We run handling cells where parts are lifted between machines, pallets and conveyors that stand below a steel shelf.
We need a six-axis robot arm to bolt on that shelf. Our own fitters run and repair the arms.

1. Quantity: 150 arms a year.
2. Payload: 100 kg including the gripper. Its centre of gravity lies up to 300 mm ahead of the tool flange and 150 mm off the flange's axis.
3. Reach: 3.5 m from the base axis to the wrist centre, and down to 1.5 m below the shelf top in front of the shelf.
4. Motion: a full circle at the base. The three main axes and the forearm roll turn at 100°/s or more, the wrist bend and tool turn at 180°/s or more.
5. Repeatability: within ±0.1 mm.
6. Shelf: eight M20 anchors, at (±270, ±198) and (±198, ±270) mm from the base axis. The front edge is 350 mm ahead of that axis, and the foot stays behind it. The arm weighs no more than 1,200 kg.
7. Gripper plates: drilled to ISO 9409-1-125-6-M10.
8. Supply: three-phase 380 V, 8 kW. Controller and servo drives stand in a separate cabinet.
9. Air: two 8 mm lines at 6 bar, carried from the base to the elbow. We lay our own hoses from there.
10. Sealing: IP54 for the body, IP65 for the wrist.
11. If power fails, every axis holds the full load in any pose. Axis positions are kept while the power is off, also while the back-up supply is being renewed.
12. Repair on the shelf: any motor can be changed without separating the arm's links, and gear grease can be changed without dismantling.
13. The maker has a machine shop and assembly hall, and buys from foundries, forges, sheet-metal and welding shops, moulders, gear cutters, electronics assemblers, coaters and drive-component suppliers.

# The design

**Hanging an arm over a shelf edge**

The arm has to work below its own feet, so I start with the shoulder. Where a hanging lower arm passes the shelf top, it reaches about 130 mm to either side of its centreline, and the shelf edge is 350 mm out. For the arm to hang plumb past the edge, the shoulder must therefore be at least 480 mm ahead of the base axis. I put it at 760 mm, 455 mm above the shelf, and J2 stops 10° short of plumb.

A shoulder close to the base axis, say at 300 mm, would bring the arm into the shelf before it hangs plumb. It would also need 460 mm more arm for the same reach, which adds 450 N m at the shoulder from the payload alone.

The links follow: 1,150 mm from shoulder to elbow, 230 mm across to the forearm's line and 1,580 mm along it to the wrist centre. Stretched out, that is 760 + 1,150 + √(1,580² + 230²) = 3,506 mm. With the lower arm 130° from upright and the forearm plumb, the wrist is 455 + 1,150 cos 130° − 1,580 = −1,864 mm from the shelf top.

**Taking weight off the shoulder**

With the arm level and loaded, I estimate 7.6 kN m at J2. A 160:1 drive at 85% efficiency would need a 56 N m motor to hold that. The 5.5 kW motor I want gives 35 N m, or 4.76 kN m at the joint, so something must carry part of the weight.

A counterweight 0.5 m behind the shoulder would need about 750 kg, and the mass limit rules it out. I use a nitrogen spring between the turret's rear and a pin 111 mm from the shoulder axis. Charged to 145 bar, it pushes on a 50 mm rod with 14.5 MPa × 1,963 mm² = 28 kN, and with about 40 kN when compressed. With the arm level it gives 34 kN × 109 mm = 3.7 kN m. J2 then holds an estimated 4.3 kN m at worst.

Gas fills the whole barrel, and the piston only guides. At the 270 bar peak the barrel's 8 mm wall sees 27 × 80 / (2 × 8) = 135 MPa, against a yield of 355. Fatigue at its threaded ends, 6 mm thick, is still to be worked out.

The spring lies beside the arm, so the lower arm is a single hollow beam that bows outward round it. The price is tilt on J2's main bearings: 40 kN at 180 mm is about 7 kN m before anything moves. I order J2 and J4 in long cases with tapered rollers, because ball bearings of those sizes allow too little tilt.

**Six drives**

Repeatability calls for little backlash, so every axis gets a bought cycloidal reducer, whose main bearings also carry the next link. Ratios come from the speeds.

- **J1:** 149:1, 120°/s at 2,980 rpm. Gravity puts no torque on it. Its 7.8 kN m peak brings the stretched, loaded arm to speed in an estimated 0.9 s.
- **J2:** 160:1 at the arm, 110°/s.
- **J3:** 150:1, 120°/s. The payload asks for 981 N × 2.14 m = 2.1 kN m and the forearm's own weight for about 1.2, against 3.57 rated.
- **J4:** 147:1, 120°/s. With the wrist bent square it needs about 570 N m of 1,049.
- **J5:** 114:1, 200°/s. The payload's lever is √(528² + 150²) = 549 mm, so 539 N m, and about 30 for the hand. Rated torque is 600.
- **J6:** 63:1, 285°/s. 981 N × 0.15 m = 147 N m of 214.

Each motor has a spring-applied brake. J2's 70 N m brake holds 11.2 kN m at the joint, more than the 7.6 that remain if the balancer loses its gas.

**A full circle, with cables inside it**

A fixed stop lug would take its own width and the turret lug's out of the circle. The base therefore carries a swinging lever that the lug pushes 21° to either side, and J1 stops 1.6° past ±180°.

J1 and J4 have hollow reducers, with their motors beside the axis on spur pairs of 22:92 and 22:88 teeth. A 92 mm sleeve through J1 takes the harness. A 32 mm conduit carries the leads for J3 to J6 and both air lines. It twists over 1.2 m, 150° a metre at the end of travel, then crosses the balancer on a strap and runs through the lower arm to the elbow. Two cables and a 17 mm conduit go on through J4's 52 mm sleeve.

**Iron castings, and aluminium in the forearm**

At 150 a year the large links are sand castings. Patterns pay at that number, and cores give hollow beams that would be awkward to weld. Base, turret, lower arm, elbow and tilting housing are ductile iron. The shape pays with draft, core windows and 3 mm of stock on machined faces.

Forearm tube and wrist body are A356-T6. The 160 mm tube with its 13 mm wall weighs 16 kg/m, against 43 in iron, and all of that would hang on J2 and J3.

In the wrist, a motor in line with J5 would stand out sideways past the hand. I lay it crosswise 215 mm behind the axis and drive J5 by a toothed belt. J6's motor sits in line behind the flange.

Covers and cable brackets are laser-cut sheet, and pins and the balancer's round parts are turned. Motors, reducers, bearings, seals, belt and connectors are bought.

**Building it and keeping it running**

The base starts on an open stand, because J1's sixteen carrier screws go in from below. For the same reason the arm must come off the shelf if J1's reducer has to be changed. The turret follows with J1's reducer, then the lower arm with J2's, then the balancer, pinned where it is nearly at its longest and charged only after both pins are locked. Elbow and forearm go on as one unit, the bench-built wrist after them, and the harness last.

Every motor unbolts from its own link. Each takes its brake with it, so whatever hangs on that axis must be propped first. A prop can slip, so J2 and J3 need locks that bolt across the joint in any pose and carry the full load, 7.6 kN m on J2. On J4 to J6 the gripper comes off first, which leaves about 30 N m at most. Each gear room has a filling plug and an outlet, and J1 has a drain in the base. Two lithium cells keep the encoder counts, each behind its own diode, so one holds while the other is changed. They sit on the back of the connector plate, which comes 80 mm off on slack leads.

**What holds, and what I still owe**

The model that follows does not yet have the joint locks, the tougher end stops, J4's swinging stop or the seal between forearm tube and wrist body. All four hold up its release.

- **Reach:** met, 3,506 mm, and 1,864 mm below the shelf.
- **Payload:** to be tested. J4 and J6 hold it within their rated torques. J2's 4.3 of 4.76 kN m, J3's 3.3 of 3.57 and J5's 569 of 600 N m are estimates until the parts are weighed, and so are the 16.5 kN m on J2's main bearings in the worst pose, of 17 allowed. The supplier must verify that rating, and the tilt on the other reducers' bearings. In an emergency stop J4's bearings see 7.3 kN m, more than the 6.5 allowed in steady work but well under the 13 allowed for a moment.
- **Full circle and speeds:** met, with J2 the slowest main axis at 110°/s.
- **Repeatability:** to be tested. J1's spur backlash alone gives 0.15 / 115 / 35.61 × 3,506 = 0.13 mm at the stretched wrist, so the play of all axes must be added up first.
- **Shelf:** met. The foot reaches 328 mm forward on the given anchors, and the arm weighs 1,050 kg of the 1,200 allowed.
- **Gripper plate:** the holes and the centring recess are met, the standard's outside diameter is missed. A plate's spigot enters an 80 H7 recess, 8 mm deep. That takes a flange 28 mm thick, because at 25 mm the screw holes from behind would break through the recess's floor by 0.8 mm. The outside is 142 mm and not 160, so a plate that centres round the rim would need a wider flange. The buyer must be asked about such plates.
- **Supply:** 380 V met. Lifting at J2's full speed can take 4.3 × 1.92 / 0.85 = 9.7 kW, so the cabinet needs an energy store, or the buyer has to agree to such peaks. The 8 kW draw is to be tested over a working cycle.
- **Air to the elbow:** met for the two 8 mm lines. Hoses and unions must be ordered for 6 bar.
- **IP54 and IP65:** to be tested. The connector box, belt cover and wrist plate close on foam gaskets, the gear rooms on O-rings and lip seals. The joint between forearm tube and wrist body still needs a seal, and the motors' orders an IP class.
- **Holding without power:** met by the brakes. J3's holds 7.5 kN m against 3.3, J4's 2.9 against 0.57, J5's 908 N m against 569 and J6's 315 against 147. Positions are kept by the two cells.
- **Motor and grease changes:** grease met. Motors are missed until J2 and J3 have their locks.

Two weak spots remain. The end stops of J1 to J3 hold their drives' peak torque, 60 kN on a J2 peg, but not an overrun at full speed. The controller must brake first, and J1's lever is meant to bend and be replaced. Because the controller can fail too, all three axes need stops that catch the loaded arm once from full speed, even if they are crushed. Their size has to be worked out from each axis's energy and proved in a crash test, and may cost J2 and J3 some travel. Upward, J3 has only 13° to give: it swings 95°, and stretching the arm takes 90° − arctan(230 / 1,580) = 82°. J4 and J6 have no end stops, so only the controller limits them. An overrun would tear J4's cables, so it needs a swinging stop like J1's, and J6 a safety-rated limit. The balancer can also lose gas, so it carries a gauge, and the controller trips on J2's current.

design.py (build123d, millimetres) builds the pieces and their assembly, and ends with product, the parts list, where each made piece names the folder of its shop programs. Its other words: bodies: what moves as one, the first standing still; joins: how the copies of a body hold; joints: a tree, each at 0 in the pose drawn; stops: copies that meet at the end of a range; loops: pins that close a linkage; couples: gears, screws, belts and cables; followers: pushed along until they touch; springs: their two ends; cables: drawn only; order: each copy with the way it comes from, and how far; show: about six seconds of the product at work; stands: false if it is held, hung or bolted down; mounted: what a wall, door or bench holds; pushed: stays until it is moved on; edge: stands at a table's edge; yearly: how many are made in a year; spec: the ratings, loads, sizes and flows of such a product; drives: what moves each axis; tools: tool points with their payload; tolerances: datums, sizes and fits that matter, by piece. Part 1 of 5:

FILE: design.py
"""Six-axis shelf-mounted handling robot: 100 kg payload, 3,506 mm reach."""
import math
from functools import cache
from typing import NamedTuple

from build123d import *


ADD, CUT, KEEP = Mode.ADD, Mode.SUBTRACT, Mode.INTERSECT

# ---------------------------------------------------------------- axes
SHOULDER_X, SHOULDER_Z = -760, 455
ARM_LENGTH, ELBOW_OFFSET, FOREARM_LENGTH, HAND_LENGTH = 1150, 230, 1580, 228
LEAN, BEND = 30, 30
STOCK = 3  # on the machined faces of castings

ARM = Pos(SHOULDER_X, 0, SHOULDER_Z) * Rot(0, LEAN, 0)
ELBOW = ARM * Pos(0, 0, ARM_LENGTH)
FOREARM = ELBOW * Pos(0, 0, ELBOW_OFFSET)
WRIST = FOREARM * Pos(-FOREARM_LENGTH, 0, 0)
HAND = WRIST * Rot(0, -BEND, 0)

PITCH = {3: 0.5, 4: 0.7, 5: 0.8, 6: 1, 8: 1.25, 10: 1.5, 12: 1.75, 16: 2}
TAP_DRILL = {3: 2.5, 4: 3.3, 5: 4.2, 6: 5, 8: 6.8, 10: 8.5, 12: 10.2, 16: 14}
CLEARANCE = {3: 3.4, 4: 4.5, 5: 5.5, 6: 6.6, 8: 9, 10: 11, 12: 13.5, 16: 17.5}
CAP_HEAD = {3: (5.5, 2.5), 4: (7, 3), 5: (8.5, 4), 6: (10, 5), 8: (13, 6), 10: (16, 8), 12: (18, 10), 16: (24, 14)}  # head, key
KEYS = {16: (5, 2), 19: (6, 2.5), 35: (10, 3)}  # DIN 6885: width, and height over the shaft
PRESS = 0.03  # by which the seat of a pressed bearing is smaller than its ring


# ---------------------------------------------------------------- sketches and features
def polar(r, angle):
    return r * math.cos(math.radians(angle)), r * math.sin(math.radians(angle))


def circle_of(r, count, start=0):
    return tuple(polar(r, start + k * 360 / count) for k in range(count))


def groups_of(r, count, spread, start=0):
    return tuple(polar(r, start + k * 360 / count + a) for k in range(count) for a in spread)


def spigot(bore):
    """The diameter that slides into a register."""
    return bore - (0.04 if bore < 125 else 0.1)


def box_corners(x0, x1, y0, y1, r=0):
    return [(x, y, r) for x, y in ((x0, y0), (x1, y0), (x1, y1), (x0, y1))]


def octagon(half, clip):
    return [p for a, b in ((1, 1), (-1, 1), (-1, -1), (1, -1)) for p in [(a * half, b * (half - clip)), (a * (half - clip), b * half)][::a * b]]


def frame(origin, out, x=None):
    """A place whose z points along out."""
    return Plane(origin, x_dir=x or ((0, 1, 0) if abs(out[0]) > 0.9 else (1, 0, 0)), z_dir=out).location


def spots(place, points, z=0, flip=False):
    """Places of holes or screws, z pointing out of the metal."""
    return [place * Pos(x, y, z) * Rot(180 * flip, 0, 0) for x, y in points]


def outline(plane, points):
    """A polygon; a third number rounds its corner."""
    with BuildSketch(plane) as sketch:
        Polygon(*[p[:2] for p in points], align=None)
        for p in points:
            if len(p) > 2 and p[2]:
                fillet(sketch.vertices().sort_by_distance((p[0], p[1], 0))[0], p[2])
    return sketch.sketch


def hull(plane, a, ra, b, rb):
    """Two circles and the tangents between them."""
    way = math.degrees(math.atan2(b[1] - a[1], b[0] - a[0]))
    turn = math.degrees(math.acos((ra - rb) / math.dist(a, b)))
    on = lambda c, r, angle: Vector(*c) + Vector(*polar(r, way + angle))
    with BuildSketch(plane) as sketch:
        with BuildLine():
            ThreePointArc(on(a, ra, turn), on(a, ra, 180), on(a, ra, -turn))
            Line(on(a, ra, -turn), on(b, rb, -turn))
            ThreePointArc(on(b, rb, -turn), on(b, rb, 0), on(b, rb, turn))
            Line(on(b, rb, turn), on(a, ra, turn))
        make_face()
    return sketch.sketch


def flowing(plane, runs):
    """A closed outline: a smooth curve through each run of points, and a straight line to the next run."""
    with BuildSketch(plane) as sketch:
        with BuildLine():
            for run, following in zip(runs, runs[1:] + runs[:1]):
                if len(run) > 1:
                    Spline(*run)
                Line(run[-1], following[0])
        make_face()
    return sketch.sketch


def at_y(y):
    return Plane.XZ.offset(-y)


def prism(place, points, z0, z1, mode=ADD):
    plane = Plane(place).offset(z0)
    extrude(outline(plane, points), z1 - z0, dir=plane.z_dir, mode=mode)


def along_x(points, x0, x1, mode=ADD):
    prism(Plane.YZ.location, points, x0, x1, mode)


def along_y(points, y0, y1, mode=ADD):
    prism(Plane.XZ.location, points, -y1, -y0, mode)


def along_z(points, z0, z1, mode=ADD):
    prism(Pos(), points, z0, z1, mode)


def spin(profile, place=Pos(), mode=ADD):
    """Revolves (radius, height) about the z of a place."""
    revolve(outline(Plane(place * Rot(90, 0, 0)), profile), Axis(place), mode=mode)


def rod(d, z0, z1, place=Pos(), mode=ADD):
    with Locations(*[p * Pos(0, 0, (z0 + z1) / 2) for p in (place if isinstance(place, list) else [place])]):
        Cylinder(d / 2, abs(z1 - z0), mode=mode)


def about_x(y=0, z=0):
    return frame((0, y, z), (1, 0, 0))


def about_y(x=0, z=0):
    return frame((x, 0, z), (0, 1, 0))


def pad(place, length, width, height):
    """A round-ended cast boss under a place, with draft."""
    a, b = ((width - length) / 2, 0), ((length - width) / 2, 0)
    levels = ((0, -2), (-2, 0), (-height, 0.08 * height))
    loft([hull(Plane(place).offset(z), a, width / 2 + grow, b, width / 2 + grow) for z, grow in levels], ruled=True)


class Seat(NamedTuple):
    """A machined face or bore: all within d is cut away from the floor (the place) up to height; inside hollow there is nothing to cut."""
    place: Location
    d: float
    height: float
    hollow: float = 0
    lead: float = 0  # chamfer at the mouth of a fit
    stud: float = 0  # diameter of a spigot that is left standing


class Holes(NamedTuple):
    """Like holes, drilled d to depth; tapped to thread_depth, or reamed."""
    places: list
    d: float
    depth: float
    thread: float = 0
    thread_depth: float = 0
    pitch: float = 0
    reamed: bool = False


def tapped(places, size, depth):
    return Holes(places, TAP_DRILL[size], depth + 3 * PITCH[size], size, depth, PITCH[size])


def passing(places, size, depth):
    return Holes(places, CLEARANCE[size], depth + 1)


def reamed(places, d, depth):
    return Holes(places, d, depth, reamed=True)


def plugged(places, depth, thread_depth=10):
    """Holes for grease plugs, M10 x 1."""
    return Holes(places, 9, depth, 10, thread_depth, 1)


def zero_hole(place):
    """One of a pair across a joint: the two pins of the mastering gauge enter only at the axis's mastering angle"""
    return reamed([place], 6, 8)


def counterbores(places, size, depth):
    return [Seat(p, CAP_HEAD[size][0] + 2, depth) for p in places]


def cutter_shape(cut):
    """The room that one seat or hole leaves, about z."""
    if isinstance(cut, Seat):
        r, top = cut.d / 2, cut.height
        wall = [(r, top - cut.lead), (r + cut.lead, top)] if cut.lead else [(r, top)]
        profile = [(cut.stud / 2, 0), (r, 0), *wall, (cut.stud / 2, top)]
    else:
        r, mouth = cut.d / 2, (cut.thread or cut.d) / 2
        step = [(r, -cut.thread_depth), (mouth, -cut.thread_depth)] if cut.thread else []
        profile = [(0, -cut.depth - 0.6 * r), (r, -cut.depth), *step, (mouth, 1), (0, 1)]
    with BuildPart() as room:
        spin(profile)
    return room.part


def machine(cuts):
    """Cuts seats and holes from the piece that is being built."""
    seats = [cutter_shape(cut).moved(cut.place) for cut in cuts if isinstance(cut, Seat)]
    holes = [room.moved(p) for cut in cuts if isinstance(cut, Holes) for room in [cutter_shape(cut)] for p in cut.places]
    for rooms in filter(None, (seats, holes)):
        add(rooms, mode=CUT)


def threads_at(places, size, depth, male=False, pitch=None):
    return [{"male": male, "d": size, "pitch": pitch or PITCH[size], "from": list(p.position), "to": list((p * Pos(0, 0, -depth)).position)} for p in places]


# ---------------------------------------------------------------- servo motors and reducers: catalogue sizes
class Motor(NamedTuple):
    """The flange face lies at z = 0, and the shaft points to +z."""
    title: str
    torque: float
    brake: float
    square: float
    length: float
    cap: float
    cap_length: float
    pilot: float
    bolt_circle: float
    screw: int
    shaft: int
    shaft_length: float
    end_screw: int
    plug: float
    sockets: tuple  # radius, z, side and the way of the plug's tail, for power and for the encoder
    kg: float
    rpm: int = 3000

    @property
    def name(self):
        return f"AC servo motor {self.title} {self.torque:g} N m, up to {self.rpm} rpm, 24 V brake {self.brake:g} N m, absolute encoder, thermal protector, shaft seal"

    @property
    def flange(self):
        return round(0.1 * self.square)

    @property
    def bolts(self):
        return circle_of(self.bolt_circle / 2, 4, 45)


LARGE = Motor("5.5 kW", 35, 70, 176, 208, 96, 38, 114.3, 200, 12, 35, 70, 12, 26, ((88, -180, 0, 0), (48, -228, 0, 0)), 25)
PITCHING = LARGE._replace(title="4.5 kW", torque=28, brake=50, sockets=((88, -180, 180, 0), (48, -228, 0, 180)), kg=22)
ROLL = Motor("1.8 kW", 8.4, 20, 130, 175, 80, 32, 110, 145, 8, 19, 40, 6, 24, ((65, -150, 0, 180), (40, -191, 0, 180)), 9)
TILT = Motor("2 kW", 6.4, 8, 100, 176, 56, 30, 95, 115, 6, 19, 25, 6, 21, ((28, -193, 90, 180), (28, -193, -90, 0)), 7, 5000)
TWIST = Motor("1 kW", 4, 5, 80, 150, 79, 24, 70, 90, 5, 16, 32, 5, 17, ((40, -103, 0, 90), (39.5, -162, 0, 0)), 3.6)


class Reducer(NamedTuple):
    """The case's mounting face lies at z = 0, its pilot behind it, and the carrier's face at z = face."""
    name: str
    ratio: float
    flange: float
    flange_length: float
    pilot: float
    pilot_length: float
    nose: float
    nose_length: float
    face: float
    bearing: tuple  # bore, outside and width of the two main bearings
    sun: float
    crank_circle: float
    case_bolts: tuple
    case_screw: int
    case_sink: float  # depth of the heads' counterbores; None where the flange is tapped
    carrier_bolts: tuple
    carrier_screw: int
    carrier_sink: float  # depth of the heads' counterbores where the screws pass through from behind; None where it is tapped
    spurs_at: float
    kg: float


R1 = Reducer("hollow cycloidal reducer size 320, 35.61:1", 35.61, 454, 57, 380, 47, 454, 57, 75, (310, 350, 22), 120, 210, circle_of(208, 18, 10), 12, 14,
             circle_of(130, 16), 16, None, -46, 80)
R3 = Reducer("cycloidal reducer size 380, 150:1", 150, 325, 30, 274, 15, 270, 86, 100, (220, 250, 18), 36, 116, circle_of(150, 16), 12, None,
             groups_of(92, 4, (-20, 0, 20)), 16, None, 60, 44)
# J2 and J4 need more tilting moment than the ball bearings of their sizes allow (11 and 3.9 kN m), so both are ordered in a long case with two tapered roller
# bearings of 20 degrees, back to back. The allowed moment is that which these bear for 6,000 h at 15 rpm (ISO 281); twice as much may act for a moment.
#   J2  74 rollers 9 x 17 each, C 175 kN, C0 450 kN, load centres 169 apart: 17 kN m allowed. The balancer puts 7.0 on them at rest and 9.6 at its peak pressure.
#       J1's peak torque adds to that: 14.1 with the loaded arm stretched out, and 16.5 in the worst pose
#   J4  64 rollers 8 x 11 each, C 101 kN, C0 223 kN, load centres 112 apart: 6.5 kN m allowed. With 100 kg 360 mm ahead of the flange the level forearm puts
#       2.4 on them, 4.5 while J3 reaches full speed in 0.5 s, 5.4 while J2 does, and 7.3 for the moment of an emergency stop at J3's peak torque
R2 = R3._replace(name="cycloidal reducer size 500, long case with tapered roller main bearings, 161:1", ratio=161, pilot_length=35, nose=276,
                 bearing=(220, 256, 24), case_sink=0, spurs_at=-34, kg=66)
R4 = Reducer("hollow cycloidal reducer size 120, long case with tapered roller main bearings, 36.75:1", 36.75, 254, 20, 216, 34, 216, 38, 48, (170, 202, 17), 70, 116,
             circle_of(116, 15, 48)[:12], 8, None, groups_of(70, 3, (-22.5, -7.5, 7.5, 22.5), 60), 10, 16, -33, 23)
R5 = Reducer("cycloidal reducer size 60, 102.17:1", 102.17, 182, 24, 150, 20, 182, 24, 40, (120, 140, 10), 20, 64, circle_of(83, 12, 15), 8, 9,
             circle_of(46, 12), 8, None, -19, 8.9)
R6 = Reducer("cycloidal reducer size 25, 63:1", 63, 134, 15, 110, 14, 114, 45, 40, (86, 100, 9), 18, 46, circle_of(61.5, 12, 30), 5, 5.5,
             groups_of(28, 3, (-14, 14), 60), 8, 9, -13, 3.8)
# The screws of reducers, motors and links are class 12.9; tightened to their table torque, each ring carries its axis's peak torque by friction


class Stage(NamedTuple):
    """The spur pair ahead of a hollow reducer. Heights are behind the reducer's mounting face."""
    module: float
    pinion: int
    wheel: int
    shoulder: float
    width: float
    bolts: tuple
    screw: int
    bearing: tuple
    bearing_at: float
    sleeve: tuple  # bore and outside of the cable sleeve
    seal: tuple  # outside and width of its lip seal
    motor_at: float

    @property
    def distance(self):
        return self.module * (self.pinion + self.wheel) / 2


G1 = Stage(2.5, 22, 92, 61, 24, circle_of(76, 6, 30), 8, (120, 150, 16), 88, (92, 100), (120, 12), 230)
G4 = Stage(2, 22, 88, 45, 18, circle_of(48, 6, 30), 6, (70, 90, 10), 66, (52, 58), (72, 8), 96)
# A centre gear's shaft turns in two bearings, both pressed on it. Their outer rings slide, one in the housing and one, 61822 or 61813, inside the reducer,
# and the floors of these seats keep the shaft in, with end play
INPUT_BEARINGS, INPUT_PLAY = {R1: (110, 140, 16), R4: (65, 85, 10)}, 0.6
BACKLASH = 0.15
PINION_BEARING, PINION_BEARING_AT = (55, 90, 18), 97  # rollers carry J1's long pinion next to its teeth, and let it float; from the motor's flange

# Where the drives lie, each in the coordinates of the piece that carries it
J1_MOTOR_ANGLE, J4_MOTOR_ANGLE = 34, -6
J1_CASE = frame((0, 0, 215), (0, 0, -1), (*polar(1, J1_MOTOR_ANGLE), 0))
J1_MOTOR = J1_CASE * Pos(G1.distance, 0, -G1.motor_at) * Rot(0, 0, 90)
J2_CASE = frame((0, -60, 0), (0, 1, 0)) * Rot(0, 0, 5 - LEAN)
J2_MOTOR = frame((SHOULDER_X, 80, SHOULDER_Z), (0, -1, 0))
J3_CASE = frame((0, -140, 0), (0, -1, 0))
J3_MOTOR = frame((0, -95, 0), (0, -1, 0), (-1, 0, 0))
J4_CASE = frame((-358, 0, ELBOW_OFFSET), (-1, 0, 0), (0, *polar(1, J4_MOTOR_ANGLE)))
J4_MOTOR = J4_CASE * Pos(G4.distance, 0, -G4.motor_at) * Rot(0, 0, -90)
J5_CASE = frame((0, 112, 0), (0, -1, 0))  # its sunk screw heads face the hand, because the belt room's rim stands behind them
BELT_SPAN, BELT_FLOOR = 215, 142
J5_MOTOR = frame((BELT_SPAN, BELT_FLOOR, 0), (0, 1, 0))
J6_CASE = frame((-160, 0, 0), (-1, 0, 0), (0, 0, 1))
J6_MOTOR = frame((-100, 0, 0), (-1, 0, 0), (0, -1, 0))

# Balancer pins: the rear one on the turret, the front one on the lower arm
REAR_PIN, FRONT_PIN, PIN_D = (230, 541), (-104, -38), 40
BALANCER_Y, FORK_GAP, FORK_SEAT, FORK_BOSS = -220, 76, 74, 54  # the cast gap, and that between the two faced bosses in it
FORK_IN, FORK_OUT = BALANCER_Y + FORK_GAP / 2, BALANCER_Y - FORK_GAP / 2

# Conduits; of their clamps: half the span of the screws, their size (which the ears are thick), and the height of the conduit's line
CONDUIT, SMALL_CONDUIT = 32, 17
CLAMP_SPAN, CLAMP_SCREW, CLAMP_LIFT = {CONDUIT: 25, SMALL_CONDUIT: 16}, {CONDUIT: 4, SMALL_CONDUIT: 3}, {CONDUIT: 18, SMALL_CONDUIT: 15}


def clamp_screws(place, z=0, d=CONDUIT):
    return spots(place, [(-CLAMP_SPAN[d], 0), (CLAMP_SPAN[d], 0)], z)


def fork_faces(pin):
    """The machined faces of a fork's outer and inner boss"""
    return [Seat(frame((pin[0], BALANCER_Y - way * FORK_SEAT / 2, pin[1]), (0, way, 0)), FORK_BOSS + 3, STOCK) for way in (1, -1)]


def fork_bosses(pin):
    for face in fork_faces(pin):
        spin([(0, -2), (FORK_BOSS / 2 + 0.5, -2), (FORK_BOSS / 2 - 0.5, STOCK - 1), (0, STOCK - 1)], face.place)


def motor_seat(place, motor):
    """The pilot bore and the tapped holes that take a motor."""
    return [Seat(place * Pos(0, 0, 6) * Rot(180, 0, 0), motor.pilot, 6, motor.pilot - 4 * STOCK, 0.5),
            tapped(spots(place, motor.bolts, 0, True), motor.screw, round(1.75 * motor.screw))]


def case_seat(place, reducer):
    """The bore that takes a reducer's pilot."""
    return Seat(place * Pos(0, 0, -reducer.pilot_length - 2), reducer.pilot, reducer.pilot_length + 2, reducer.pilot - 8 * STOCK, 1)


def stage_seats(place, stage):
    """Seats for the centre gear's bearing and the sleeve's lip seal."""
    _, outside, width = stage.bearing
    floor = stage.bearing_at + width
    return [Seat(place * Pos(0, 0, -floor), outside, width, stage.sleeve[1] - 4, 0.5),
            Seat(place * Pos(0, 0, -floor - 2), outside - 12, 2, stage.sleeve[1] - 4),
            Seat(place * Pos(0, 0, -floor - 2 - stage.seal[1]), stage.seal[0], stage.seal[1], stage.sleeve[1] - 4, 0.5)]


# ---------------------------------------------------------------- base
FOOT, FOOT_R, FOOT_RELIEF, FOOT_TOP, FOOT_PAD = 328, 376, 7, 30, 42
CONE_R, NECK_R, BASE_TOP, BASE_WALL, DECK = 297, 228, 155, 23, 105
FLOOR_BOLTS = [(sx * a, sy * b) for a, b in ((270, 198), (198, 270)) for sx in (1, -1) for sy in (1, -1)]
DUCT_END, DUCT_HALF, BOX_HALF, BOX_BOTTOM, BOX_TOP = 366, 106, 150, 9, 125
BOX_FACE = frame((DUCT_END, 0, (BOX_BOTTOM + BOX_TOP) / 2), (1, 0, 0))
BOX_BOLTS = [(y, z) for y in (-138, 138) for z in (-45, 45)]
LEVER, LEVER_SWING, LEVER_LENGTH, LEVER_ENDS = Pos(385, 0, 145), 21, 115, (20, 8)
LEVER_TAPER = math.degrees(math.asin((LEVER_ENDS[0] - LEVER_ENDS[1]) / LEVER_LENGTH))
J1_SLEEVE = J1_CASE * Pos(0, 0, R1.face + 12) * Rot(180, 0, 0)
J1_SLEEVE_FLANGE, J1_SLEEVE_BOLTS = 146, circle_of(63, 4, 45)
BASE_CLAMP = frame((205, -34, 62), (0, 0, -1), (0, 1, 0))  # guide of the harness
BULKHEAD, BULKHEAD_T = frame((306, 0, 65), (1, 0, 0)), 10  # it shuts the connector box off from the hollow base, and the cables are gripped in it
BULKHEAD_BOLTS = [(x, y) for x in (-65, 65) for y in (-16, 16)]
J1_ZERO = [frame((0, 264, 112), (0, 1, 0)), frame((0, 254, 228), (0, 1, 0))]  # in base and turret
BASE_EARTH = BASE_CLAMP * Pos(42, 0) * Rot(0, 0, 90)
J1_CARRIER_SCREWS = spots(J1_CASE, R1.carrier_bolts, J1_CASE.position.Z - DECK)
# J1's old grease leaves under the reducer: over the sleeve's flange into a sump inside the carrier's O-ring, and between two carrier screws to a plug
DRAIN_WAY, DRAIN_THREAD, DRAIN_PITCH = J1_SLEEVE * Rot(0, 0, 3.5 * 360 / len(R1.carrier_bolts)), 14, 1.5
J1_SUMP, J1_DRAIN = Seat(DRAIN_WAY * Pos(84, 0), 32, 12), DRAIN_WAY * frame((237, 0, 0), (1, 0, 0))


@cache
def base_casting():
    seat = J1_CASE.position.Z - R1.face
    with BuildPart() as base:
        along_z(box_corners(-FOOT, FOOT, -FOOT, FOOT), FOOT_RELIEF, FOOT_TOP)
        for turn in range(0, 360, 90):
            prism(Rot(0, 0, turn), [(150, FOOT), (150, 250), (250, 150), (FOOT, 150), (FOOT, FOOT)], -STOCK, FOOT_RELIEF)
            prism(Rot(0, 0, turn + 45), [(270, -78), (FOOT_R, -86), (FOOT_R + 20, 0), (FOOT_R, 86), (270, 78)], FOOT_TOP, FOOT_PAD + STOCK)
        rod(2 * FOOT_R, -STOCK, BASE_TOP, mode=KEEP)
        spin([(0, FOOT_TOP - 1), (CONE_R + 6, FOOT_TOP - 1), (CONE_R + 6, FOOT_TOP), (CONE_R, FOOT_TOP + 5, 6), (CONE_R - 1, 56, 20), (NECK_R, BASE_TOP, 5),
              (0, BASE_TOP)])
        duct = [(200, DUCT_HALF), (319, DUCT_HALF, 8), (DUCT_END - 12, BOX_HALF, 5), (DUCT_END, BOX_HALF)]
        along_z(duct + [(p[0], -p[1], *p[2:]) for p in duct[::-1]], BOX_BOTTOM, BOX_TOP)
        # block of the swinging stop, with the pocket that limits its swing
        along_y([(310, BOX_TOP - 4), (DUCT_END - 2, BOX_TOP - 4), (DUCT_END - 2, BOX_TOP + 1), (414, BOX_TOP + 1, 2), (392, 162, 5), (312, 162, 5)], -54, 54)
        wall = [(Rot(0, 0, LEVER_TAPER - LEVER_SWING) * Pos(x, LEVER_ENDS[0])).position for x in (-25, -90)]
        side = [(40, wall[0].Y), *[(p.X, p.Y) for p in wall]]
        prism(LEVER, side + [(x, -y) for x, y in side[::-1]], 0, 40, CUT)
        # hollow cone and cable duct
        spin([(0, -STOCK), (CONE_R - BASE_WALL, -STOCK), (CONE_R - BASE_WALL - 2, 48, 20), (NECK_R + 4, DECK + 6, 10), (162, DECK + 6), (158, DECK - STOCK),
              (48, DECK - STOCK),
              (48, seat - 12 + STOCK), (J1_SLEEVE_FLANGE / 2 - STOCK, seat - 12 + STOCK), (J1_SLEEVE_FLANGE / 2 - STOCK, seat + STOCK),
              (R1.bearing[0] / 2 - STOCK, seat + STOCK),
              (R1.bearing[0] / 2 - STOCK, BASE_TOP), (0, BASE_TOP)], mode=CUT)
        along_x(box_corners(-DUCT_HALF + 16, DUCT_HALF - 16, BOX_BOTTOM + 14, BOX_TOP - 18, 8), 180, DUCT_END, CUT)
        prism(BULKHEAD, box_corners(-DUCT_HALF + 8, DUCT_HALF - 8, -48, 48), -BULKHEAD_T, 0)
        prism(BULKHEAD, box_corners(-56, 56, -23, 23, 5), -BULKHEAD_T, 0, CUT)
        pad(J1_ZERO[0], 30, 20, 20)
        rod(22, 0, 24, J1_DRAIN, CUT)
        prism(BASE_CLAMP, box_corners(-33, 52, -10, 10, 5), BASE_CLAMP.position.Z - DECK - 10, 0)
    return base.part


BASE_CUTS = [
    *[Seat(p, 270, STOCK) for p in spots(Pos(), circle_of(335, 4, 45), 0, True)],
    Seat(Pos(0, 0, DECK) * Rot(180, 0, 0), 330, STOCK, 90),
    *[Seat(p, 44, STOCK) for p in spots(Pos(), FLOOR_BOLTS, FOOT_PAD)],
    Seat(J1_CASE * Pos(0, 0, R1.face) * Rot(180, 0, 0), R1.bearing[0], BASE_TOP - J1_CASE.position.Z + R1.face, J1_SLEEVE_FLANGE - 8, 1),
    Seat(J1_SLEEVE, J1_SLEEVE_FLANGE, 12, 90, 0.5),
    J1_SUMP,
    Holes([J1_DRAIN], DRAIN_THREAD - DRAIN_PITCH, 143, DRAIN_THREAD, 12, DRAIN_PITCH),
    Holes(spots(Pos(), FLOOR_BOLTS, FOOT_PAD), 24, FOOT_PAD + 1),  # for M20 anchors
    reamed(spots(Pos(), circle_of(352, 4, 45), FOOT_PAD + STOCK), 12, FOOT_PAD + 6),
    passing(J1_CARRIER_SCREWS, 16, 35),
    tapped(spots(J1_SLEEVE, J1_SLEEVE_BOLTS), 5, 12),
    tapped(spots(BOX_FACE, BOX_BOLTS), 6, 14),
    tapped(spots(BULKHEAD, BULKHEAD_BOLTS), 5, BULKHEAD_T + 2),
    zero_hole(J1_ZERO[0]),
    Holes([LEVER], TAP_DRILL[12], 26, 12, 23, PITCH[12]),
    tapped(clamp_screws(BASE_CLAMP), 4, 8),
    tapped([BASE_EARTH], 6, 12),
]


def make_base():
    with BuildPart() as base:
        add(base_casting())
        machine(BASE_CUTS)
    return base.part


# ---------------------------------------------------------------- turret
RING_R, RING_BOTTOM, RING_TOP, HUB_TOP = 254, 205, 329, 341
DRUM_R, DRUM_FACE, TURRET_WALL = 182, -15, 20
DRUM = about_y(SHOULDER_X, SHOULDER_Z)
J2_CARRIER = ARM * J2_CASE * Pos(0, 0, R2.face)
BEAM_SIDE = [(SHOULDER_X, 275), (-570, 267), (-385, 250), (-235, 224), (-200, 224), (-200, 330), (-218, 540, 25), (-275, 573, 90), (-350, 597, 200),
             (SHOULDER_X, 635)]
BEAM_NEAR = Plane((-575, DRUM_FACE + 1, 0), z_dir=(0.12, 1, 0))  # the beam widens toward the ring
BEAM_FAR = Plane((0, 125, SHOULDER_Z), z_dir=(0, -1, -0.24))  # and toward its underside
BEAM_POCKETS = [box_corners(-548, -424, 340, 578, 32), box_corners(-404, -304, 390, 560, 40), box_corners(-286, -236, 398, 520, 22)]
HORN_FACE, HORN_BACK, HORN_R = -289, -155, 62
HORN_FRONT = [(-86, 312), (-62, 390), (-13, 474), (55, 551), (134, 590), (REAR_PIN[0], REAR_PIN[1] + HORN_R - 1)]
RING_PADS = [frame((x, way * 260, 256), (0, way, 0)) for x in (-125, 125) for way in (-1, 1)]
HORN_PAD = frame((141, HORN_FACE - 8, 506), (0, -1, 0)) * Rot(0, 0, 49)
DRUM_PAD = frame((SHOULDER_X - 194, 27, SHOULDER_Z - 4), (-1, 0, 0))
DRUM_RIB = Pos(SHOULDER_X, 16, SHOULDER_Z) * Rot(0, -75, 0)
DRUM_PLUG = DRUM_RIB * Pos(0, 0, DRUM_R - 5) * Rot(25, 0, 0)  # its passage slants between two carrier screws to the J2 input gear
BEAM_CLAMP = frame(BEAM_FAR.origin + Vector(-425, -0.24 * 85, 85), tuple(-BEAM_FAR.z_dir), (0, -0.24, 1))  # carries the cables of J2
STRAP_FOOT = Pos(-268, 0, 597)
STRAP_BOLTS = [(-20, 12), (20, 12)]
HUB_BRACKET = Pos(-20, 0, HUB_TOP)
HUB_BOLTS = [(-14, -90), (30, -90)]
# J1's grease goes in at the ring's top; with the base's drain shut, it rises through the pinion's rollers to the outlet in the pedestal's outer side
J1_PLUGS = [Pos(*polar(150, 165), RING_TOP), J1_MOTOR * frame((0, -64.5, PINION_BEARING_AT - 16), (0, -1, 0))]
REAR_PIN_SEAT = frame((REAR_PIN[0], HORN_FACE + 10, REAR_PIN[1]), (0, -1, 0))
PIN_BOLTS, REAR_PIN_BORE = circle_of(36, 6, 35), reamed([REAR_PIN_SEAT], PIN_D, 127)
J2_CARRIER_SCREWS = spots(J2_CARRIER, R2.carrier_bolts, 23)
NOSE_GAP = 2  # between the turning J2 case and the drum's floor, which is milled there
J2_NOSE = Seat(ARM * J2_CASE * Pos(0, 0, R2.nose_length + NOSE_GAP) * Rot(180, 0, 0), R2.nose + 6, 2 * NOSE_GAP, R2.bearing[0] - 8)
PINION_SEAT = Seat(J1_MOTOR * Pos(0, 0, PINION_BEARING_AT + PINION_BEARING[2]) * Rot(180, 0, 0), PINION_BEARING[1] - PRESS, PINION_BEARING[2] + 2,
                   PINION_BEARING[1] - 4 * STOCK, 1)
PEG_D, PEG_HEIGHT = 44, 22  # end stops of J2 and J3
J2_ZERO = [frame((SHOULDER_X, 0, 259), (0, 0, -1)), Rot(0, -LEAN, 0) * frame((0, -75, -172), (0, 0, -1))]  # in turret and lower arm, which is mastered leaning back


def beam(inset=0):
    """The beam from the ring to the shoulder drum, or the room in it."""
    with BuildPart() as part:
        if inset:
            along_y([(-700, 272 + inset), (-570, 267 + inset), (-385, 250 + inset), (-235, 224 + inset), (-200 - inset, 224 + inset), (-200 - inset, 330),
                     (-218 - inset, 532, 20), (-350, 597 - inset, 100), (-700, 629 - inset)], -80, 200)
            rod(2 * DRUM_R - 6, -80, 200, DRUM, CUT)
            rod(2 * RING_R - 4, 200, RING_TOP, mode=CUT)
        else:
            along_y(BEAM_SIDE, -80, 200)
            rod(2 * DRUM_R, -80, 200, DRUM)
        split(bisect_by=BEAM_FAR.offset(inset))
        split(bisect_by=BEAM_NEAR.offset(inset + 16 * bool(inset)))
        if not inset:
            fillet(part.faces().sort_by(Axis.Y)[-1].edges().filter_by(lambda e: e.center().X < -205), 10)
    return part.part


def horn():
    """The fork that holds the balancer's rear pin."""
    bottom = (REAR_PIN[0] + 22, REAR_PIN[1] - HORN_R + 5)
    with BuildPart() as part:
        loft([flowing(at_y(HORN_FACE), [HORN_FRONT, [bottom, (194, 463), (140, 417), (107, 360), (90, 308)]]),
              flowing(at_y(FORK_OUT), [HORN_FRONT, [bottom, (232, 446), (206, 392), (166, 346), (122, 306)]])], ruled=True)
        extrude(flowing(at_y(FORK_OUT),
                        [[(0, 312), (34, 390), (76, 464), (128, 548), (172, 587), HORN_FRONT[-1]], [bottom, (232, 446), (206, 392), (166, 346), (122, 306)]]),
                HORN_BACK - FORK_OUT, dir=(0, 1, 0))
        rod(2 * HORN_R, HORN_FACE, HORN_BACK, about_y(*REAR_PIN))
        along_y([(-60, RING_TOP + 4), (100, RING_TOP + 4, 30), (182, 408, 60), (204, 452, 6), (250, 432), (330, 432), (330, 640), (-60, 640)], FORK_OUT,
                FORK_IN, CUT)
        along_y([(-90, 395), (5, 395, 30), (46, 450, 30), (46, 600), (-90, 600)], -279, FORK_IN, CUT)  # room for the balancer's collar
        along_z([(40, FORK_OUT - 4), (115, FORK_OUT + 1), (40, FORK_OUT + 1)], 480, 600, CUT)  # and for the cone of its head
        loft([outline(Plane.XY.offset(z), plan) for z, plan in ((284, [(-95, -230), (-30, -250), (40, -249), (110, -220), (110, -190), (-95, -190)]),
                                                                 (313, [(-120, -215), (-85, HORN_FACE + 1), (90, HORN_FACE + 1), (126, -250), (126, -190),
                                                                        (-120, -190)]))], ruled=True)
    return part.part


@cache
def turret_casting():
    seat, pedestal = J1_CASE.position.Z, J1_MOTOR * Rot(180, 0, 0)
    with BuildPart() as turret:
        add(beam())
        rod(2 * DRUM_R, DRUM_FACE, 40, DRUM)
        spin([(0, RING_BOTTOM), (RING_R, RING_BOTTOM, 3), (RING_R, RING_TOP, 7), (116, RING_TOP, 4), (112, HUB_TOP, 4), (0, HUB_TOP)])
        add(horn())
        fork_bosses(REAR_PIN)
        # motor pedestal
        loft([outline(Plane(pedestal).offset(z), octagon(half, clip)) for z, half, clip in ((-120, 66, 24), (-58, 64, 24), (-36, 88, 16), (STOCK, 88, 16))],
             ruled=True)
        # lugs: J1 stop, J2 stops and zero mark
        along_y([(-354, 256), (-295, 178, 20), (-291, 137, 4), (-253, 137, 4), (-252, 200), (-240, RING_BOTTOM + 2), (-240, 256)], -16, 16)
        along_y([(-795, 290), (-795, 259, 3), (-697, 259, 3), (-690, 300)], DRUM_FACE + 1, 14)
        along_y(box_corners(-795, -697, 259, 276, 3), -40, DRUM_FACE + 1)
        rod(PEG_D, -40, 0, DRUM * Pos(*polar(204, -22)))
        along_y([(-832, 610), (-822, 642, 4), (-806, 647), (-804, 661, 3), (-764, 668, 3), (-750, 625)], DRUM_FACE + 1, 10)
        along_y([(-215, 320), (-215, 500), (-120, 452, 120), (70, 425), (70, 320)], 70, 92)  # rib from the beam to the pedestal
        for place in RING_PADS:
            pad(place, 80, 32, 62)
        pad(HORN_PAD, 70, 30, 12)
        pad(DRUM_PAD, 56, 24, 18)
        prism(STRAP_FOOT, box_corners(-37, 37, -28, 40, 6), -50, 0)
        # rooms and pockets
        for pocket in BEAM_POCKETS:
            with BuildPart(mode=CUT):
                along_y(pocket, -80, 40)
                split(bisect_by=BEAM_NEAR.offset(22), keep=Keep.BOTTOM)
        rod(22, 0, 16, DRUM_PLUG, CUT)
        add(beam(TURRET_WALL), mode=CUT)
        for x in (-510, -340):  # core windows
            rod(110, 70, 200, about_y(x, 440), CUT)
        spin([(0, 150), (R1.flange / 2 + 3, 150), (R1.flange / 2 + 3, seat - STOCK), (R1.pilot / 2 - STOCK, seat - STOCK), (R1.pilot / 2 - STOCK, seat + 42),
              (RING_R - 20, seat + 42, 10),
              (RING_R - 20, seat + G1.bearing_at + 6, 14), (110, seat + G1.bearing_at + 6), (100, seat + G1.bearing_at),
              (G1.bearing[1] / 2 - STOCK, seat + G1.bearing_at), (G1.bearing[1] / 2 - STOCK, 316), (53, 316), (53, 360), (0, 360)], mode=CUT)
        spin([(0, -150), (PINION_BEARING[1] / 2 - STOCK, -150), (PINION_BEARING[1] / 2 - STOCK, 2 - PINION_BEARING_AT), (48, 2 - PINION_BEARING_AT), (48, -34),
              (LARGE.pilot / 2 - STOCK, -22), (LARGE.pilot / 2 - STOCK, 10), (0, 10)], pedestal, CUT)
        spin([(0, -30), (156, -30), (155, 26, 12), (R2.bearing[0] / 2 - STOCK, 26), (R2.bearing[0] / 2 - STOCK, 40 - STOCK), (42, 40 - STOCK), (42, 70),
              (LARGE.pilot / 2 - STOCK, 72),
              (LARGE.pilot / 2 - STOCK, 80 + STOCK), (122, 80 + STOCK), (126, 56, 6), (160, 56, 10), (165, 220), (0, 220)], DRUM, CUT)
        prism(DRUM_RIB, box_corners(-10, 10, -8, 16, 3), R2.nose / 2 + 4, DRUM_R - 20)
    return turret.part


TURRET_CUTS = [
    Seat(J1_CASE, R1.flange + 4, 10, R1.pilot - 8),
    case_seat(J1_CASE, R1),
    *stage_seats(J1_CASE, G1),
    tapped(spots(J1_CASE, R1.case_bolts), 12, 30),
    Seat(J1_MOTOR * Rot(180, 0, 0), 240, STOCK, LARGE.pilot - 8),
    *motor_seat(J1_MOTOR, LARGE),
    PINION_SEAT,
    J2_NOSE,
    Seat(J2_CARRIER * Rot(180, 0, 0), R2.bearing[0], R2.face - R2.nose_length - NOSE_GAP, 80, 1),
    Seat(J2_MOTOR * Rot(180, 0, 0), 254, STOCK, LARGE.pilot - 8),
    *motor_seat(J2_MOTOR, LARGE),
    *counterbores(J2_CARRIER_SCREWS, 16, 17),
    passing(J2_CARRIER_SCREWS, 16, 23),
    Seat(REAR_PIN_SEAT, 92, 10),
    REAR_PIN_BORE,
    *fork_faces(REAR_PIN),
    zero_hole(J1_ZERO[1]),
    zero_hole(J2_ZERO[0]),
    tapped([frame((-805, -2, 654), (-1, 0, 0))], 6, 10),
    tapped(spots(REAR_PIN_SEAT, PIN_BOLTS), 6, 12),
    tapped([p for place in RING_PADS for p in spots(place, [(-25, 0), (0, 0), (25, 0)])], 10, 16),
    tapped(spots(HORN_PAD, [(-20, 0), (20, 0)]), 10, 16),
    tapped(spots(DRUM_PAD, [(-16, 0), (16, 0)]), 6, 12),
    tapped(spots(STRAP_FOOT, STRAP_BOLTS), 8, 16),
    tapped(spots(HUB_BRACKET, HUB_BOLTS), 8, 16),
    tapped(clamp_screws(BEAM_CLAMP), 4, 8),
    plugged(J1_PLUGS, 26),
    plugged([DRUM_PLUG], 13),
    Holes([DRUM_PLUG * Pos(0, 0, -13), DRUM_PLUG * Pos(0, 0, -137) * Rot(180, 0, 0)], 6, 66),
]


def make_turret():
    with BuildPart() as turret:
        add(turret_casting())
        machine(TURRET_CUTS)
    return turret.part


# ---------------------------------------------------------------- lower arm
ARM_WALL, HEAD_R, POCKET_FLOOR, FOOT_FACE, CHEEK_FACE = 17, 160, -300, -168, -305
# z; then half width and y of the inner edge, the crease and the outer edge
ARM_ROWS = [(0, 170, -92, 179, -135, 150, -300), (80, 166, -62, 173, -140, 131, -324), (170, 154, -57, 163, -169, 112, -347),
            (260, 140, -78, 151, -208, 100, -366),
            (360, 128, -121, 138, -262, 90, -386), (460, 118, -169, 128, -316, 80, -407), (560, 114, -213, 124, -355, 76, -421),
            (660, 118, -248, 127, -370, 83, -427),
            (760, 128, -267, 136, -368, 98, -427), (860, 138, -272, 145, -357, 115, -420), (960, 147, -263, 152, -337, 132, -405),
            (1060, 154, -243, 157, -309, 147, -382),
            (1150, 158, -220, 162, -283, 157, -357), (1240, 160, -208, 166, -266, 162, -333), (1330, 161, -204, 170, -256, 164, -310)]
NOTCH = [(200, 440), (97, 337), (43, 288, 150), (-12, 250, 60), (-39, 218, 40), (-51, 134, 200), (-56, 55, 100), (-42, -5), (-42, -200), (300, -200)]  # room for the balancer
ARM_PADS = [frame((0, -406, 331), (0, -1, 0)), frame((-10, -443, 834), (0, -1, 0))]
ARM_BRACKET = frame((-77, -371, 184), (0, -1, 0))
ARM_BRACKET_BOLTS = [(0, -20), (0, 20)]
J3_CARRIER = Pos(0, 0, ARM_LENGTH) * J3_CASE * Pos(0, 0, R3.face)
J3_CARRIER_SCREWS = spots(J3_CARRIER, R3.carrier_bolts, 38)
HEAD_COVER = frame((0, POCKET_FLOOR + 3, ARM_LENGTH), (0, -1, 0))
HEAD_COVER_D, HEAD_COVER_BOLTS = 256, circle_of(120, 3, 90)
FRONT_PIN_SEAT = frame((FRONT_PIN[0], CHEEK_FACE + 22, FRONT_PIN[1]), (0, -1, 0))
FRONT_PIN_BORE, PIN_CAP_D = reamed([FRONT_PIN_SEAT], PIN_D, 146), 100
PIN_GROOVE = 13  # from the pin's head; the lock screw stands in it
PIN_LOCK = Pos(FRONT_PIN[0], FRONT_PIN_SEAT.position.Y + PIN_GROOVE, FRONT_PIN[1]) * Rot(0, 140, 0)
# The stops lie 2 to 4 degrees past the ranges. They hold their drive's peak torque (60 kN, 110 MPa in a peg); the controller brakes the axes from speed before them
ARM_BUFFERS = [frame((x, y, centre + z), (0, 1, 0)) for y, centre, r, angle in ((-48, 0, 206, 79), (-226, ARM_LENGTH, 196, 247.5), (-226, ARM_LENGTH, 196, 291))
               for x, z in [polar(r, angle)]]
J3_ZERO = [Pos(0, y, z) * Rot(0, 105, 0) * Pos(0, 0, r) for y, z, r in ((-212, ARM_LENGTH, 153), (-120, 0, 174))]  # in lower arm and elbow housing
ARM_EARTH = frame((-52, POCKET_FLOOR, 1011), (0, -1, 0), (0, 0, -1))
J2_PILOT_FLOOR = case_seat(J2_CASE, R2).place.position.Y
J2_PLUG = Pos(0, -115, 0) * Rot(0, 130, 0) * Pos(0, 0, 172)


def arm_loft(inset=0, rows=ARM_ROWS):
    """The arm's six-sided beam; with an inset, the room in it."""
    with BuildPart() as part:
        for z, wi, yi, wm, ym, wo, yo in rows:
            side = [(wi - inset, yi - 1.1 * inset), (wm - inset, ym), (wo - 0.8 * inset, yo + inset)]
            with BuildSketch(Plane.XY.offset(z)):
                Polygon(*side[::-1], *[(-x, y) for x, y in side], align=None)
        loft()
    return part.part


def arm_room(wall=ARM_WALL):
    with BuildPart() as room:
        add(arm_loft(wall, ARM_ROWS[:-3]))
        along_x([(-450, 62), (-112, 62), (-98, 130), (0, 130), (0, 1000), (-450, 1000)], -200, 200, KEEP)
        spin([(0, 0), (172, 0), (172, -98), (142, -112), (142, FOOT_FACE + wall), (0, FOOT_FACE + wall)], about_y(), CUT)
        along_y([(200, 440 + 1.4 * wall), (40, 288 + 1.4 * wall), (-14 - wall, 250 + wall / 2), (-42 - wall, 218), (-56 - wall, 120), (-118, 50), (300, 50)],
                -450, FOOT_FACE + wall, CUT)
    return room.part

@cache
def arm_casting():
    head = about_y(0, ARM_LENGTH)
    with BuildPart() as arm:
        add(arm_loft())
        with BuildPart(mode=KEEP):
            along_y(box_corners(-200, 200, -10, ARM_LENGTH), -450, 0)
            rod(2 * HEAD_R, -450, 0, head)
        along_y(NOTCH, -450, FOOT_FACE, CUT)
        spin([(0, -173), (149, -173), (149, -196, 30), (155, -222), (155, -280), (0, -280)], head)
        spin([(0, -18), (172, -18), (172, -92, 100), (182, -136, 30), (177, FOOT_FACE - 1, 4), (0, FOOT_FACE - 1)], about_y())
        # fork for the balancer's front pin
        along_y([(-230, -120), (-230, 22), (-112, 34, 50), (-40, 115), (20, -120)], FORK_OUT, FOOT_FACE - 1, CUT)
        extrude(hull(at_y(CHEEK_FACE), FRONT_PIN, 68, (-98, 60), 41), FORK_OUT - CHEEK_FACE, dir=(0, 1, 0))
        spin([(0, FORK_IN), (54, FORK_IN, 3), (59, FOOT_FACE + 1), (0, FOOT_FACE + 1)], about_y(*FRONT_PIN))
        fork_bosses(FRONT_PIN)
        for place in ARM_PADS:
            pad(place, 112, 30, 34)
        prism(ARM_BRACKET, box_corners(-22, 18, -36, 36, 8), -34, 0)
        # rooms
        add(arm_room(), mode=CUT)
        for place in ARM_BUFFERS:  # stop pegs of J2 and J3, under their buffer caps
            spin([(0, PEG_HEIGHT), (PEG_D / 2 - 0.5, PEG_HEIGHT, 2), (PEG_D / 2, 0, 2), (30, 0), (35, -48), (0, -48)], place)
        extrude(hull(at_y(POCKET_FLOOR), (0, ARM_LENGTH), 148, (4, 1032), 86), 150, dir=(0, -1, 0), mode=CUT)
        rod(54, 205, 345, Pos(-10, -326, 0), CUT)  # way in for the conduit
        for z, y in ((450, -165), (725, -262)):  # core windows
            extrude(hull(at_y(y + 70), (0, z - 35), 42, (0, z + 35), 42), 125, dir=(0, -1, 0), mode=CUT)
        spin([(0, 0), (R2.flange / 2 - 1, 0), (R2.flange / 2 - 1, -60 + STOCK), (R2.pilot / 2 - STOCK, -60 + STOCK), (R2.pilot / 2 - STOCK, J2_PILOT_FLOOR + STOCK),
              (129, J2_PILOT_FLOOR + STOCK), (127, -152, 15), (0, -152)], about_y(), CUT)
        spin([(0, -160), (46, -160), (44, -110, 6), (0, -110)], about_y(*FRONT_PIN))
        spin([(0, CHEEK_FACE), (PIN_D / 2 - 5, CHEEK_FACE), (PIN_D / 2 - 5, -140), (28, -138), (28, -121, 4), (0, -121)], about_y(*FRONT_PIN), CUT)
        spin([(0, -160), (140, -160), (139, -254, 6), (123, -254, 6), (122, -228, 3), (R3.bearing[0] / 2 - STOCK, -228),
              (R3.bearing[0] / 2 - STOCK, -240 + STOCK), (62, -240 + STOCK), (58, -260, 8), (0, -260)], head, CUT)
        spin([(0, -310), (110, -310), (109, -278 - STOCK), (0, -278 - STOCK)], head, CUT)
    return arm.part


ARM_CUTS = [
    Seat(J2_CASE, R2.flange + 4, 42, R2.pilot - 8),
    case_seat(J2_CASE, R2),
    tapped(spots(J2_CASE, R2.case_bolts), 12, 24),
    Seat(J3_CARRIER * Rot(180, 0, 0), R3.bearing[0], 12, 120, 1),
    Seat(HEAD_COVER, HEAD_COVER_D + 1, 3, 210),
    Seat(J3_CARRIER * Pos(0, 0, 38), 222, 19, 1),
    passing(J3_CARRIER_SCREWS, 16, 38),
    tapped(spots(HEAD_COVER, HEAD_COVER_BOLTS), 4, 10),
    Seat(FRONT_PIN_SEAT, PIN_CAP_D, 40),
    FRONT_PIN_BORE,
    *fork_faces(FRONT_PIN),
    Holes([PIN_LOCK * Pos(0, 0, 68)], TAP_DRILL[10], 60, 10, 52, PITCH[10]),
    zero_hole(J2_ZERO[1]),
    zero_hole(J3_ZERO[0]),
    tapped([p for place in ARM_PADS for p in spots(place, [(-40, 0), (-20, 0), (20, 0), (40, 0)])], 8, 14),
    tapped(spots(ARM_BRACKET, ARM_BRACKET_BOLTS), 6, 12),
    tapped([place * Pos(0, 0, PEG_HEIGHT) for place in ARM_BUFFERS], 6, 12),
    tapped([ARM_EARTH], 6, 11),
    plugged([J2_PLUG * Pos(0, 0, 8)], 58, 18),
]


def make_lower_arm():
    with BuildPart() as arm:
        add(arm_casting())
        machine(ARM_CUTS)
    return arm.part


# ---------------------------------------------------------------- elbow housing
BARREL_R, ELBOW_WALL, PLATE_R, PLATE_FACE = 143, 13, 174, -162
WEB_WALL, RIB_WALL, RIB_HEIGHT = 26, 20, 100  # the lower web and a rib inside the side wall carry the forearm's sideways swing into the J3 plate
RIB_UNDERSIDE = [(-264, 186), (-100, 181), (0, 162), (72, 138)]  # it starts between two J4 case screws
ELBOW_FRONT, ELBOW_BACK = J4_CASE.position.X, J4_MOTOR.position.X
BARREL = about_x(0, ELBOW_OFFSET)
J3_CASE_SCREWS = spots(J3_CASE, R3.case_bolts, -40, True)
J4_WASHERS, J4_WASHER = spots(J4_CASE, R4.case_bolts, -G4.motor_at, True), (8.4, 16, 1.6)  # hardened, because the arch keeps a spot-facing cutter out
J4_CASE_SCREWS = spots(J4_CASE, R4.case_bolts, -G4.motor_at - J4_WASHER[2], True)
J4_ZERO = [Pos(-318, 0, 406), Pos(-413, 0, 136)]  # in the lugs of elbow housing and forearm tube
ELBOW_PADS = [frame((-285, -151, z), (0, -1, 0)) for z in (249, 288)]
ELBOW_BRACKET = frame((-203, -151, 235), (0, -1, 0))
ELBOW_BRACKET_BOLTS = [(-20, 0), (20, 0)]
CHIN_PAD = frame((-343, -20, 80), (0, 0, -1), (0, 1, 0))
MARK_PAD = Pos(0, -150, 0) * Rot(0, -152, 0) * Pos(0, 0, 184)
USER_BRACKET = frame((-292, 168, 250), (0, 1, 0))
USER_BRACKET_BOLTS = [(0, -12), (0, 12)]
JUNCTION = frame((ELBOW_BACK, -22, 290), (1, 0, 0))
JUNCTION_BOLTS = [(-44, -8), (44, 8)]
J4_PLUG, J4_VENT = (Pos(-306, 0, ELBOW_OFFSET) * Rot(angle, 0, 0) * Pos(0, 0, r) for angle, r in ((113, 133), (-36, BARREL_R)))
J3_PLUGS = spots(J3_MOTOR, [(0, -112), (0, 112)], 0, True)  # grease in and out
J3_PAD = 264  # under the motor, thick enough to keep its screws out of the grease
CABLE_ENTRY = frame((ELBOW_BACK, 0, ELBOW_OFFSET), (1, 0, 0))
CABLE_ENTRY_BOLTS = circle_of(42, 2, 140)


def elbow_shell(inset=0):
    """The side wall with the lower web and the arch; with an inset, the room between them."""
    i, w = inset, WEB_WALL * bool(inset)
    web = [(ELBOW_FRONT - w, 88 + w), (-280 + w / 4, 77 + w), (-232 + 0.7 * w, 46 + 0.7 * w), (-200 + w, 2 + w / 2), (-166 + w, -52 + w / 2)]
    arch = [(170 - i, 25), (124 - 0.85 * i, 115 - i / 2), (26 - 0.7 * i, 219 - 0.7 * i), (-62 - i / 2, 286 - i), (-160, 338 - 1.1 * i), (-262, 380 - i)]
    with BuildPart() as part:
        extrude(flowing(at_y(-160), [web, [(0, -100)], arch, [(ELBOW_FRONT - i, 385)]]), 320, dir=(0, 1, 0))
        with BuildPart(mode=KEEP):
            rod(2 * (BARREL_R - i), -400, 200, BARREL)
            along_x(box_corners(i - BARREL_R, 66 + 8 * i, -200, ELBOW_OFFSET), -400, 200)
        if not inset:
            fillet(part.edges().filter_by(lambda e: abs(e.center().Y + BARREL_R) < 0.1 and -330 < e.center().X < -170 and e.center().Z < 90), 18)
    return part.part


def elbow_rib():
    """From the barrel's back along the side wall; it tapers into the rim of the J3 plate"""
    (start, _), (end, _), foot = RIB_UNDERSIDE[0], RIB_UNDERSIDE[-1], ELBOW_WALL / 2 - BARREL_R
    with BuildPart() as rib:
        extrude(flowing(at_y(foot), [RIB_UNDERSIDE, [(x, z + RIB_WALL) for x, z in RIB_UNDERSIDE[::-1]]]), RIB_HEIGHT, dir=(0, 1, 0))
        along_z([(start, foot), (end, foot), (end, -101), (start, foot + RIB_HEIGHT)], 0, ELBOW_OFFSET, KEEP)
    return rib.part


@cache
def elbow_casting():
    motor = J4_MOTOR * Rot(180, 0, 0)
    with BuildPart() as elbow:
        add(elbow_shell())
        with BuildPart(mode=CUT):
            add(elbow_shell(ELBOW_WALL))
            along_z(box_corners(ELBOW_BACK, 300, -200, 200), -300, 500, KEEP)
        # web and arch run out toward the J3 plate
        with BuildPart():
            rod(2 * PLATE_R, -110, -40, about_y())
            along_y(box_corners(-200, -100, -94, -30), -110, -40, KEEP)
        along_z([(ELBOW_BACK, 200), (ELBOW_BACK, 64), (10, -101, 80), (300, -101), (300, 200)], -300, 500, CUT)
        along_z([(ELBOW_BACK, 200), (ELBOW_BACK, -20), (-205, -96, 50), (-40, -102), (100, -102), (100, 200)], 160, 500, CUT)
        along_x([(200, 86), (67, 86), (56, 78, 20), (-101, -94), (-101, -300), (200, -300)], -400, 300, CUT)
        add(elbow_rib())
        rod(2 * R4.flange / 2 + 16, ELBOW_FRONT - STOCK, ELBOW_FRONT + 5, BARREL)
        spin([(0, PLATE_FACE), (PLATE_R - 2, PLATE_FACE, 3), (PLATE_R, -140), (PLATE_R, -100, 4), (164, -100), (162, -100 + STOCK), (0, -100 + STOCK)],
             about_y())
        rod(322, -100 + STOCK, 100, about_y(), CUT)
        rod(J3_PAD - 4, -100, J3_MOTOR.position.Y + STOCK, about_y())
        # gear case and flange of the J4 motor
        rod(92, -72, 0, motor)
        prism(motor, octagon(66, 14), -18, STOCK)
        # stop lugs, pads and the lug for the J4 zero hole
        lug = Pos(0, -215, 0) * Plane.XZ.location
        loft([outline(Plane(lug).offset(z), [(-199 - g, 92 - g / 2, 6), (-156, 79 - g, 6), (-123 + g, 122, 6), (-159, 153 + g, 6)])
              for z, g in ((0, 0), (-76, 10))], ruled=True)
        prism(lug, [(-186, 98, 3), (-161, 89, 3), (-138, 120, 3), (-161, 139, 3)], -45, 1, CUT)
        loft([outline(at_y(y), rib) for y,
              rib in ((-195, [(-140, 112), (-120, 128), (-108, 150), (-140, 150)]), (-140, [(-150, 100), (-44, 166), (-46, 180), (-150, 165)]))], ruled=True)
        prism(Rot(0, -42, 0) * lug, [(168, -14), (210, -14, 5), (210, 26, 5), (168, 46)], -110, 0)
        for place in ELBOW_PADS:
            pad(place, 64, 24, 30)
        prism(ELBOW_BRACKET, box_corners(-34, 34, -16, 18, 10), -14, 0)
        pad(CHIN_PAD, 56, 22, 14)
        prism(MARK_PAD, box_corners(-14, 14, -16, 44, 3), -16, 0)
        prism(USER_BRACKET, box_corners(-12, 12, -24, 24, 5), -50, 0)
        along_y([(-331, 360), (-329, 406, 4), (-277, 406, 4), (-275, 360)], -24, 24)
        # pocket round the grease plug, window in the web, slot under the arch
        with BuildPart(mode=CUT):
            along_y([(-342, 108, 14), (-278, 120, 10), (-274, 212), (-340, 212)], -160, -70)
            rod(2 * BARREL_R - 8, -400, 0, BARREL, CUT)
        rod(22, 0, 14, J4_PLUG, CUT)
        window = Plane((-230, -45, 44), x_dir=(0.78, 0, -0.62), z_dir=(0.62, 0, 0.78))
        # behind its rim the window widens into the thick web
        loft([hull(window.offset(depth), (-14, 0), r, (14, 0), r) for depth, r in ((-35, 31), (ELBOW_WALL, 31), (30, 44))], ruled=True, mode=CUT)
        extrude(flowing(at_y(-150), [[(-246, 264), (-160, 262), (-103, 241), (-56, 214)], [(-48, 228), (-96, 264), (-160, 292), (-246, 302)]]), 62,
                dir=(0.2, 1, 0.3), mode=CUT)
        # rooms for the reducers and gears
        spin([(0, -170), (R3.flange / 2 - 1, -170), (R3.flange / 2 - 1, -140 - STOCK), (R3.pilot / 2 - STOCK, -140 - STOCK),
              (R3.pilot / 2 - STOCK, -123 - STOCK), (128, -123 - STOCK), (126, -119), (LARGE.pilot / 2 - STOCK, -119),
              (LARGE.pilot / 2 - STOCK, -80), (0, -80)], about_y(), CUT)
        spin([(0, 10), (R4.pilot / 2 - STOCK, 10), (R4.pilot / 2 - STOCK, -33), (97, -33), (96, -G4.bearing_at, 3), (G4.bearing[1] / 2 - STOCK, -G4.bearing_at),
              (G4.bearing[1] / 2 - STOCK, -73), (31, -73), (31, -110), (0, -110)], J4_CASE, CUT)
        spin([(0, -58), (30, -58, 4), (30, -9), (ROLL.pilot / 2 - STOCK, -3), (ROLL.pilot / 2 - STOCK, 10), (0, 10)], motor, CUT)
    return elbow.part


ELBOW_CUTS = [
    Seat(J3_CASE, R3.flange + 4, 22, R3.pilot - 8),
    case_seat(J3_CASE, R3),
    Seat(J3_CASE * Pos(0, 0, -40) * Rot(180, 0, 0), 322, STOCK, stud=J3_PAD),
    Seat(J3_MOTOR * Rot(180, 0, 0), J3_PAD, STOCK, LARGE.pilot - 8),
    motor_seat(J3_MOTOR, LARGE)[0],
    Holes(spots(J3_MOTOR, LARGE.bolts, 0, True), TAP_DRILL[12], 18, 12, 15, PITCH[12]),
    passing(J3_CASE_SCREWS, 12, 40),
    Seat(J4_CASE, R4.flange + 20, STOCK, R4.pilot - 8),
    case_seat(J4_CASE, R4),
    *stage_seats(J4_CASE, G4),
    passing(spots(J4_CASE, R4.case_bolts), 8, G4.motor_at),
    Seat(J4_MOTOR * Rot(180, 0, 0), 176, STOCK, ROLL.pilot - 8),
    motor_seat(J4_MOTOR, ROLL)[0]._replace(hollow=56),
    motor_seat(J4_MOTOR, ROLL)[1],
    tapped([p for place in ELBOW_PADS for p in spots(place, [(-20, 0), (20, 0)])], 6, 10),
    tapped(spots(ELBOW_BRACKET, ELBOW_BRACKET_BOLTS), 6, 12),
    tapped(spots(CHIN_PAD, [(-16, 0), (0, 0), (16, 0)]), 6, 10),
    tapped(spots(MARK_PAD, [(0, -6), (0, 12)]), 4, 7),
    tapped(spots(USER_BRACKET, USER_BRACKET_BOLTS), 6, 12),
    tapped(spots(JUNCTION, JUNCTION_BOLTS), 5, 12),
    tapped(spots(CABLE_ENTRY, CABLE_ENTRY_BOLTS), 4, 8),
    plugged([J4_PLUG, J4_VENT], 50),
    plugged(J3_PLUGS, 26),
    zero_hole(J3_ZERO[1]),
    zero_hole(J4_ZERO[0]),
]


def make_elbow_housing():
    with BuildPart() as elbow:
        add(elbow_casting())
        machine(ELBOW_CUTS)
    return elbow.part


# ---------------------------------------------------------------- forearm tube
TUBE_ROOT, TUBE_END, TUBE_R, TUBE_WALL, WRIST_FLANGE_R, WRIST_SPIGOT = -388, -1180, 80, 13, 110, 150
J4_CARRIER = Pos(0, 0, -ELBOW_OFFSET) * J4_CASE * Pos(0, 0, R4.face)
TUBE_FACE = frame((TUBE_END, 0, 0), (-1, 0, 0))
DOWEL_ANGLE, DOWEL_DEPTH = 79, 16  # the spigot centres the wrist, and a diamond pin clocks it
WRIST_BOLTS, WRIST_DOWEL = groups_of(96, 4, (-22, 0, 22)), polar(99, DOWEL_ANGLE)
TUBE_BOSSES = [Pos(x, 0, 103) for x in (-655, -973)]
J4_SLEEVE = J4_CARRIER * Pos(0, 0, 10) * Rot(180, 0, 0)
J4_SLEEVE_FLANGE, J4_SLEEVE_BOLTS = 90, circle_of(38, 4, 45)
J4_NOSE = Seat(J4_CARRIER * Pos(0, 0, R4.nose_length + NOSE_GAP - R4.face) * Rot(180, 0, 0), R4.nose + 2 * NOSE_GAP, 10, 50)  # room for the J4 case
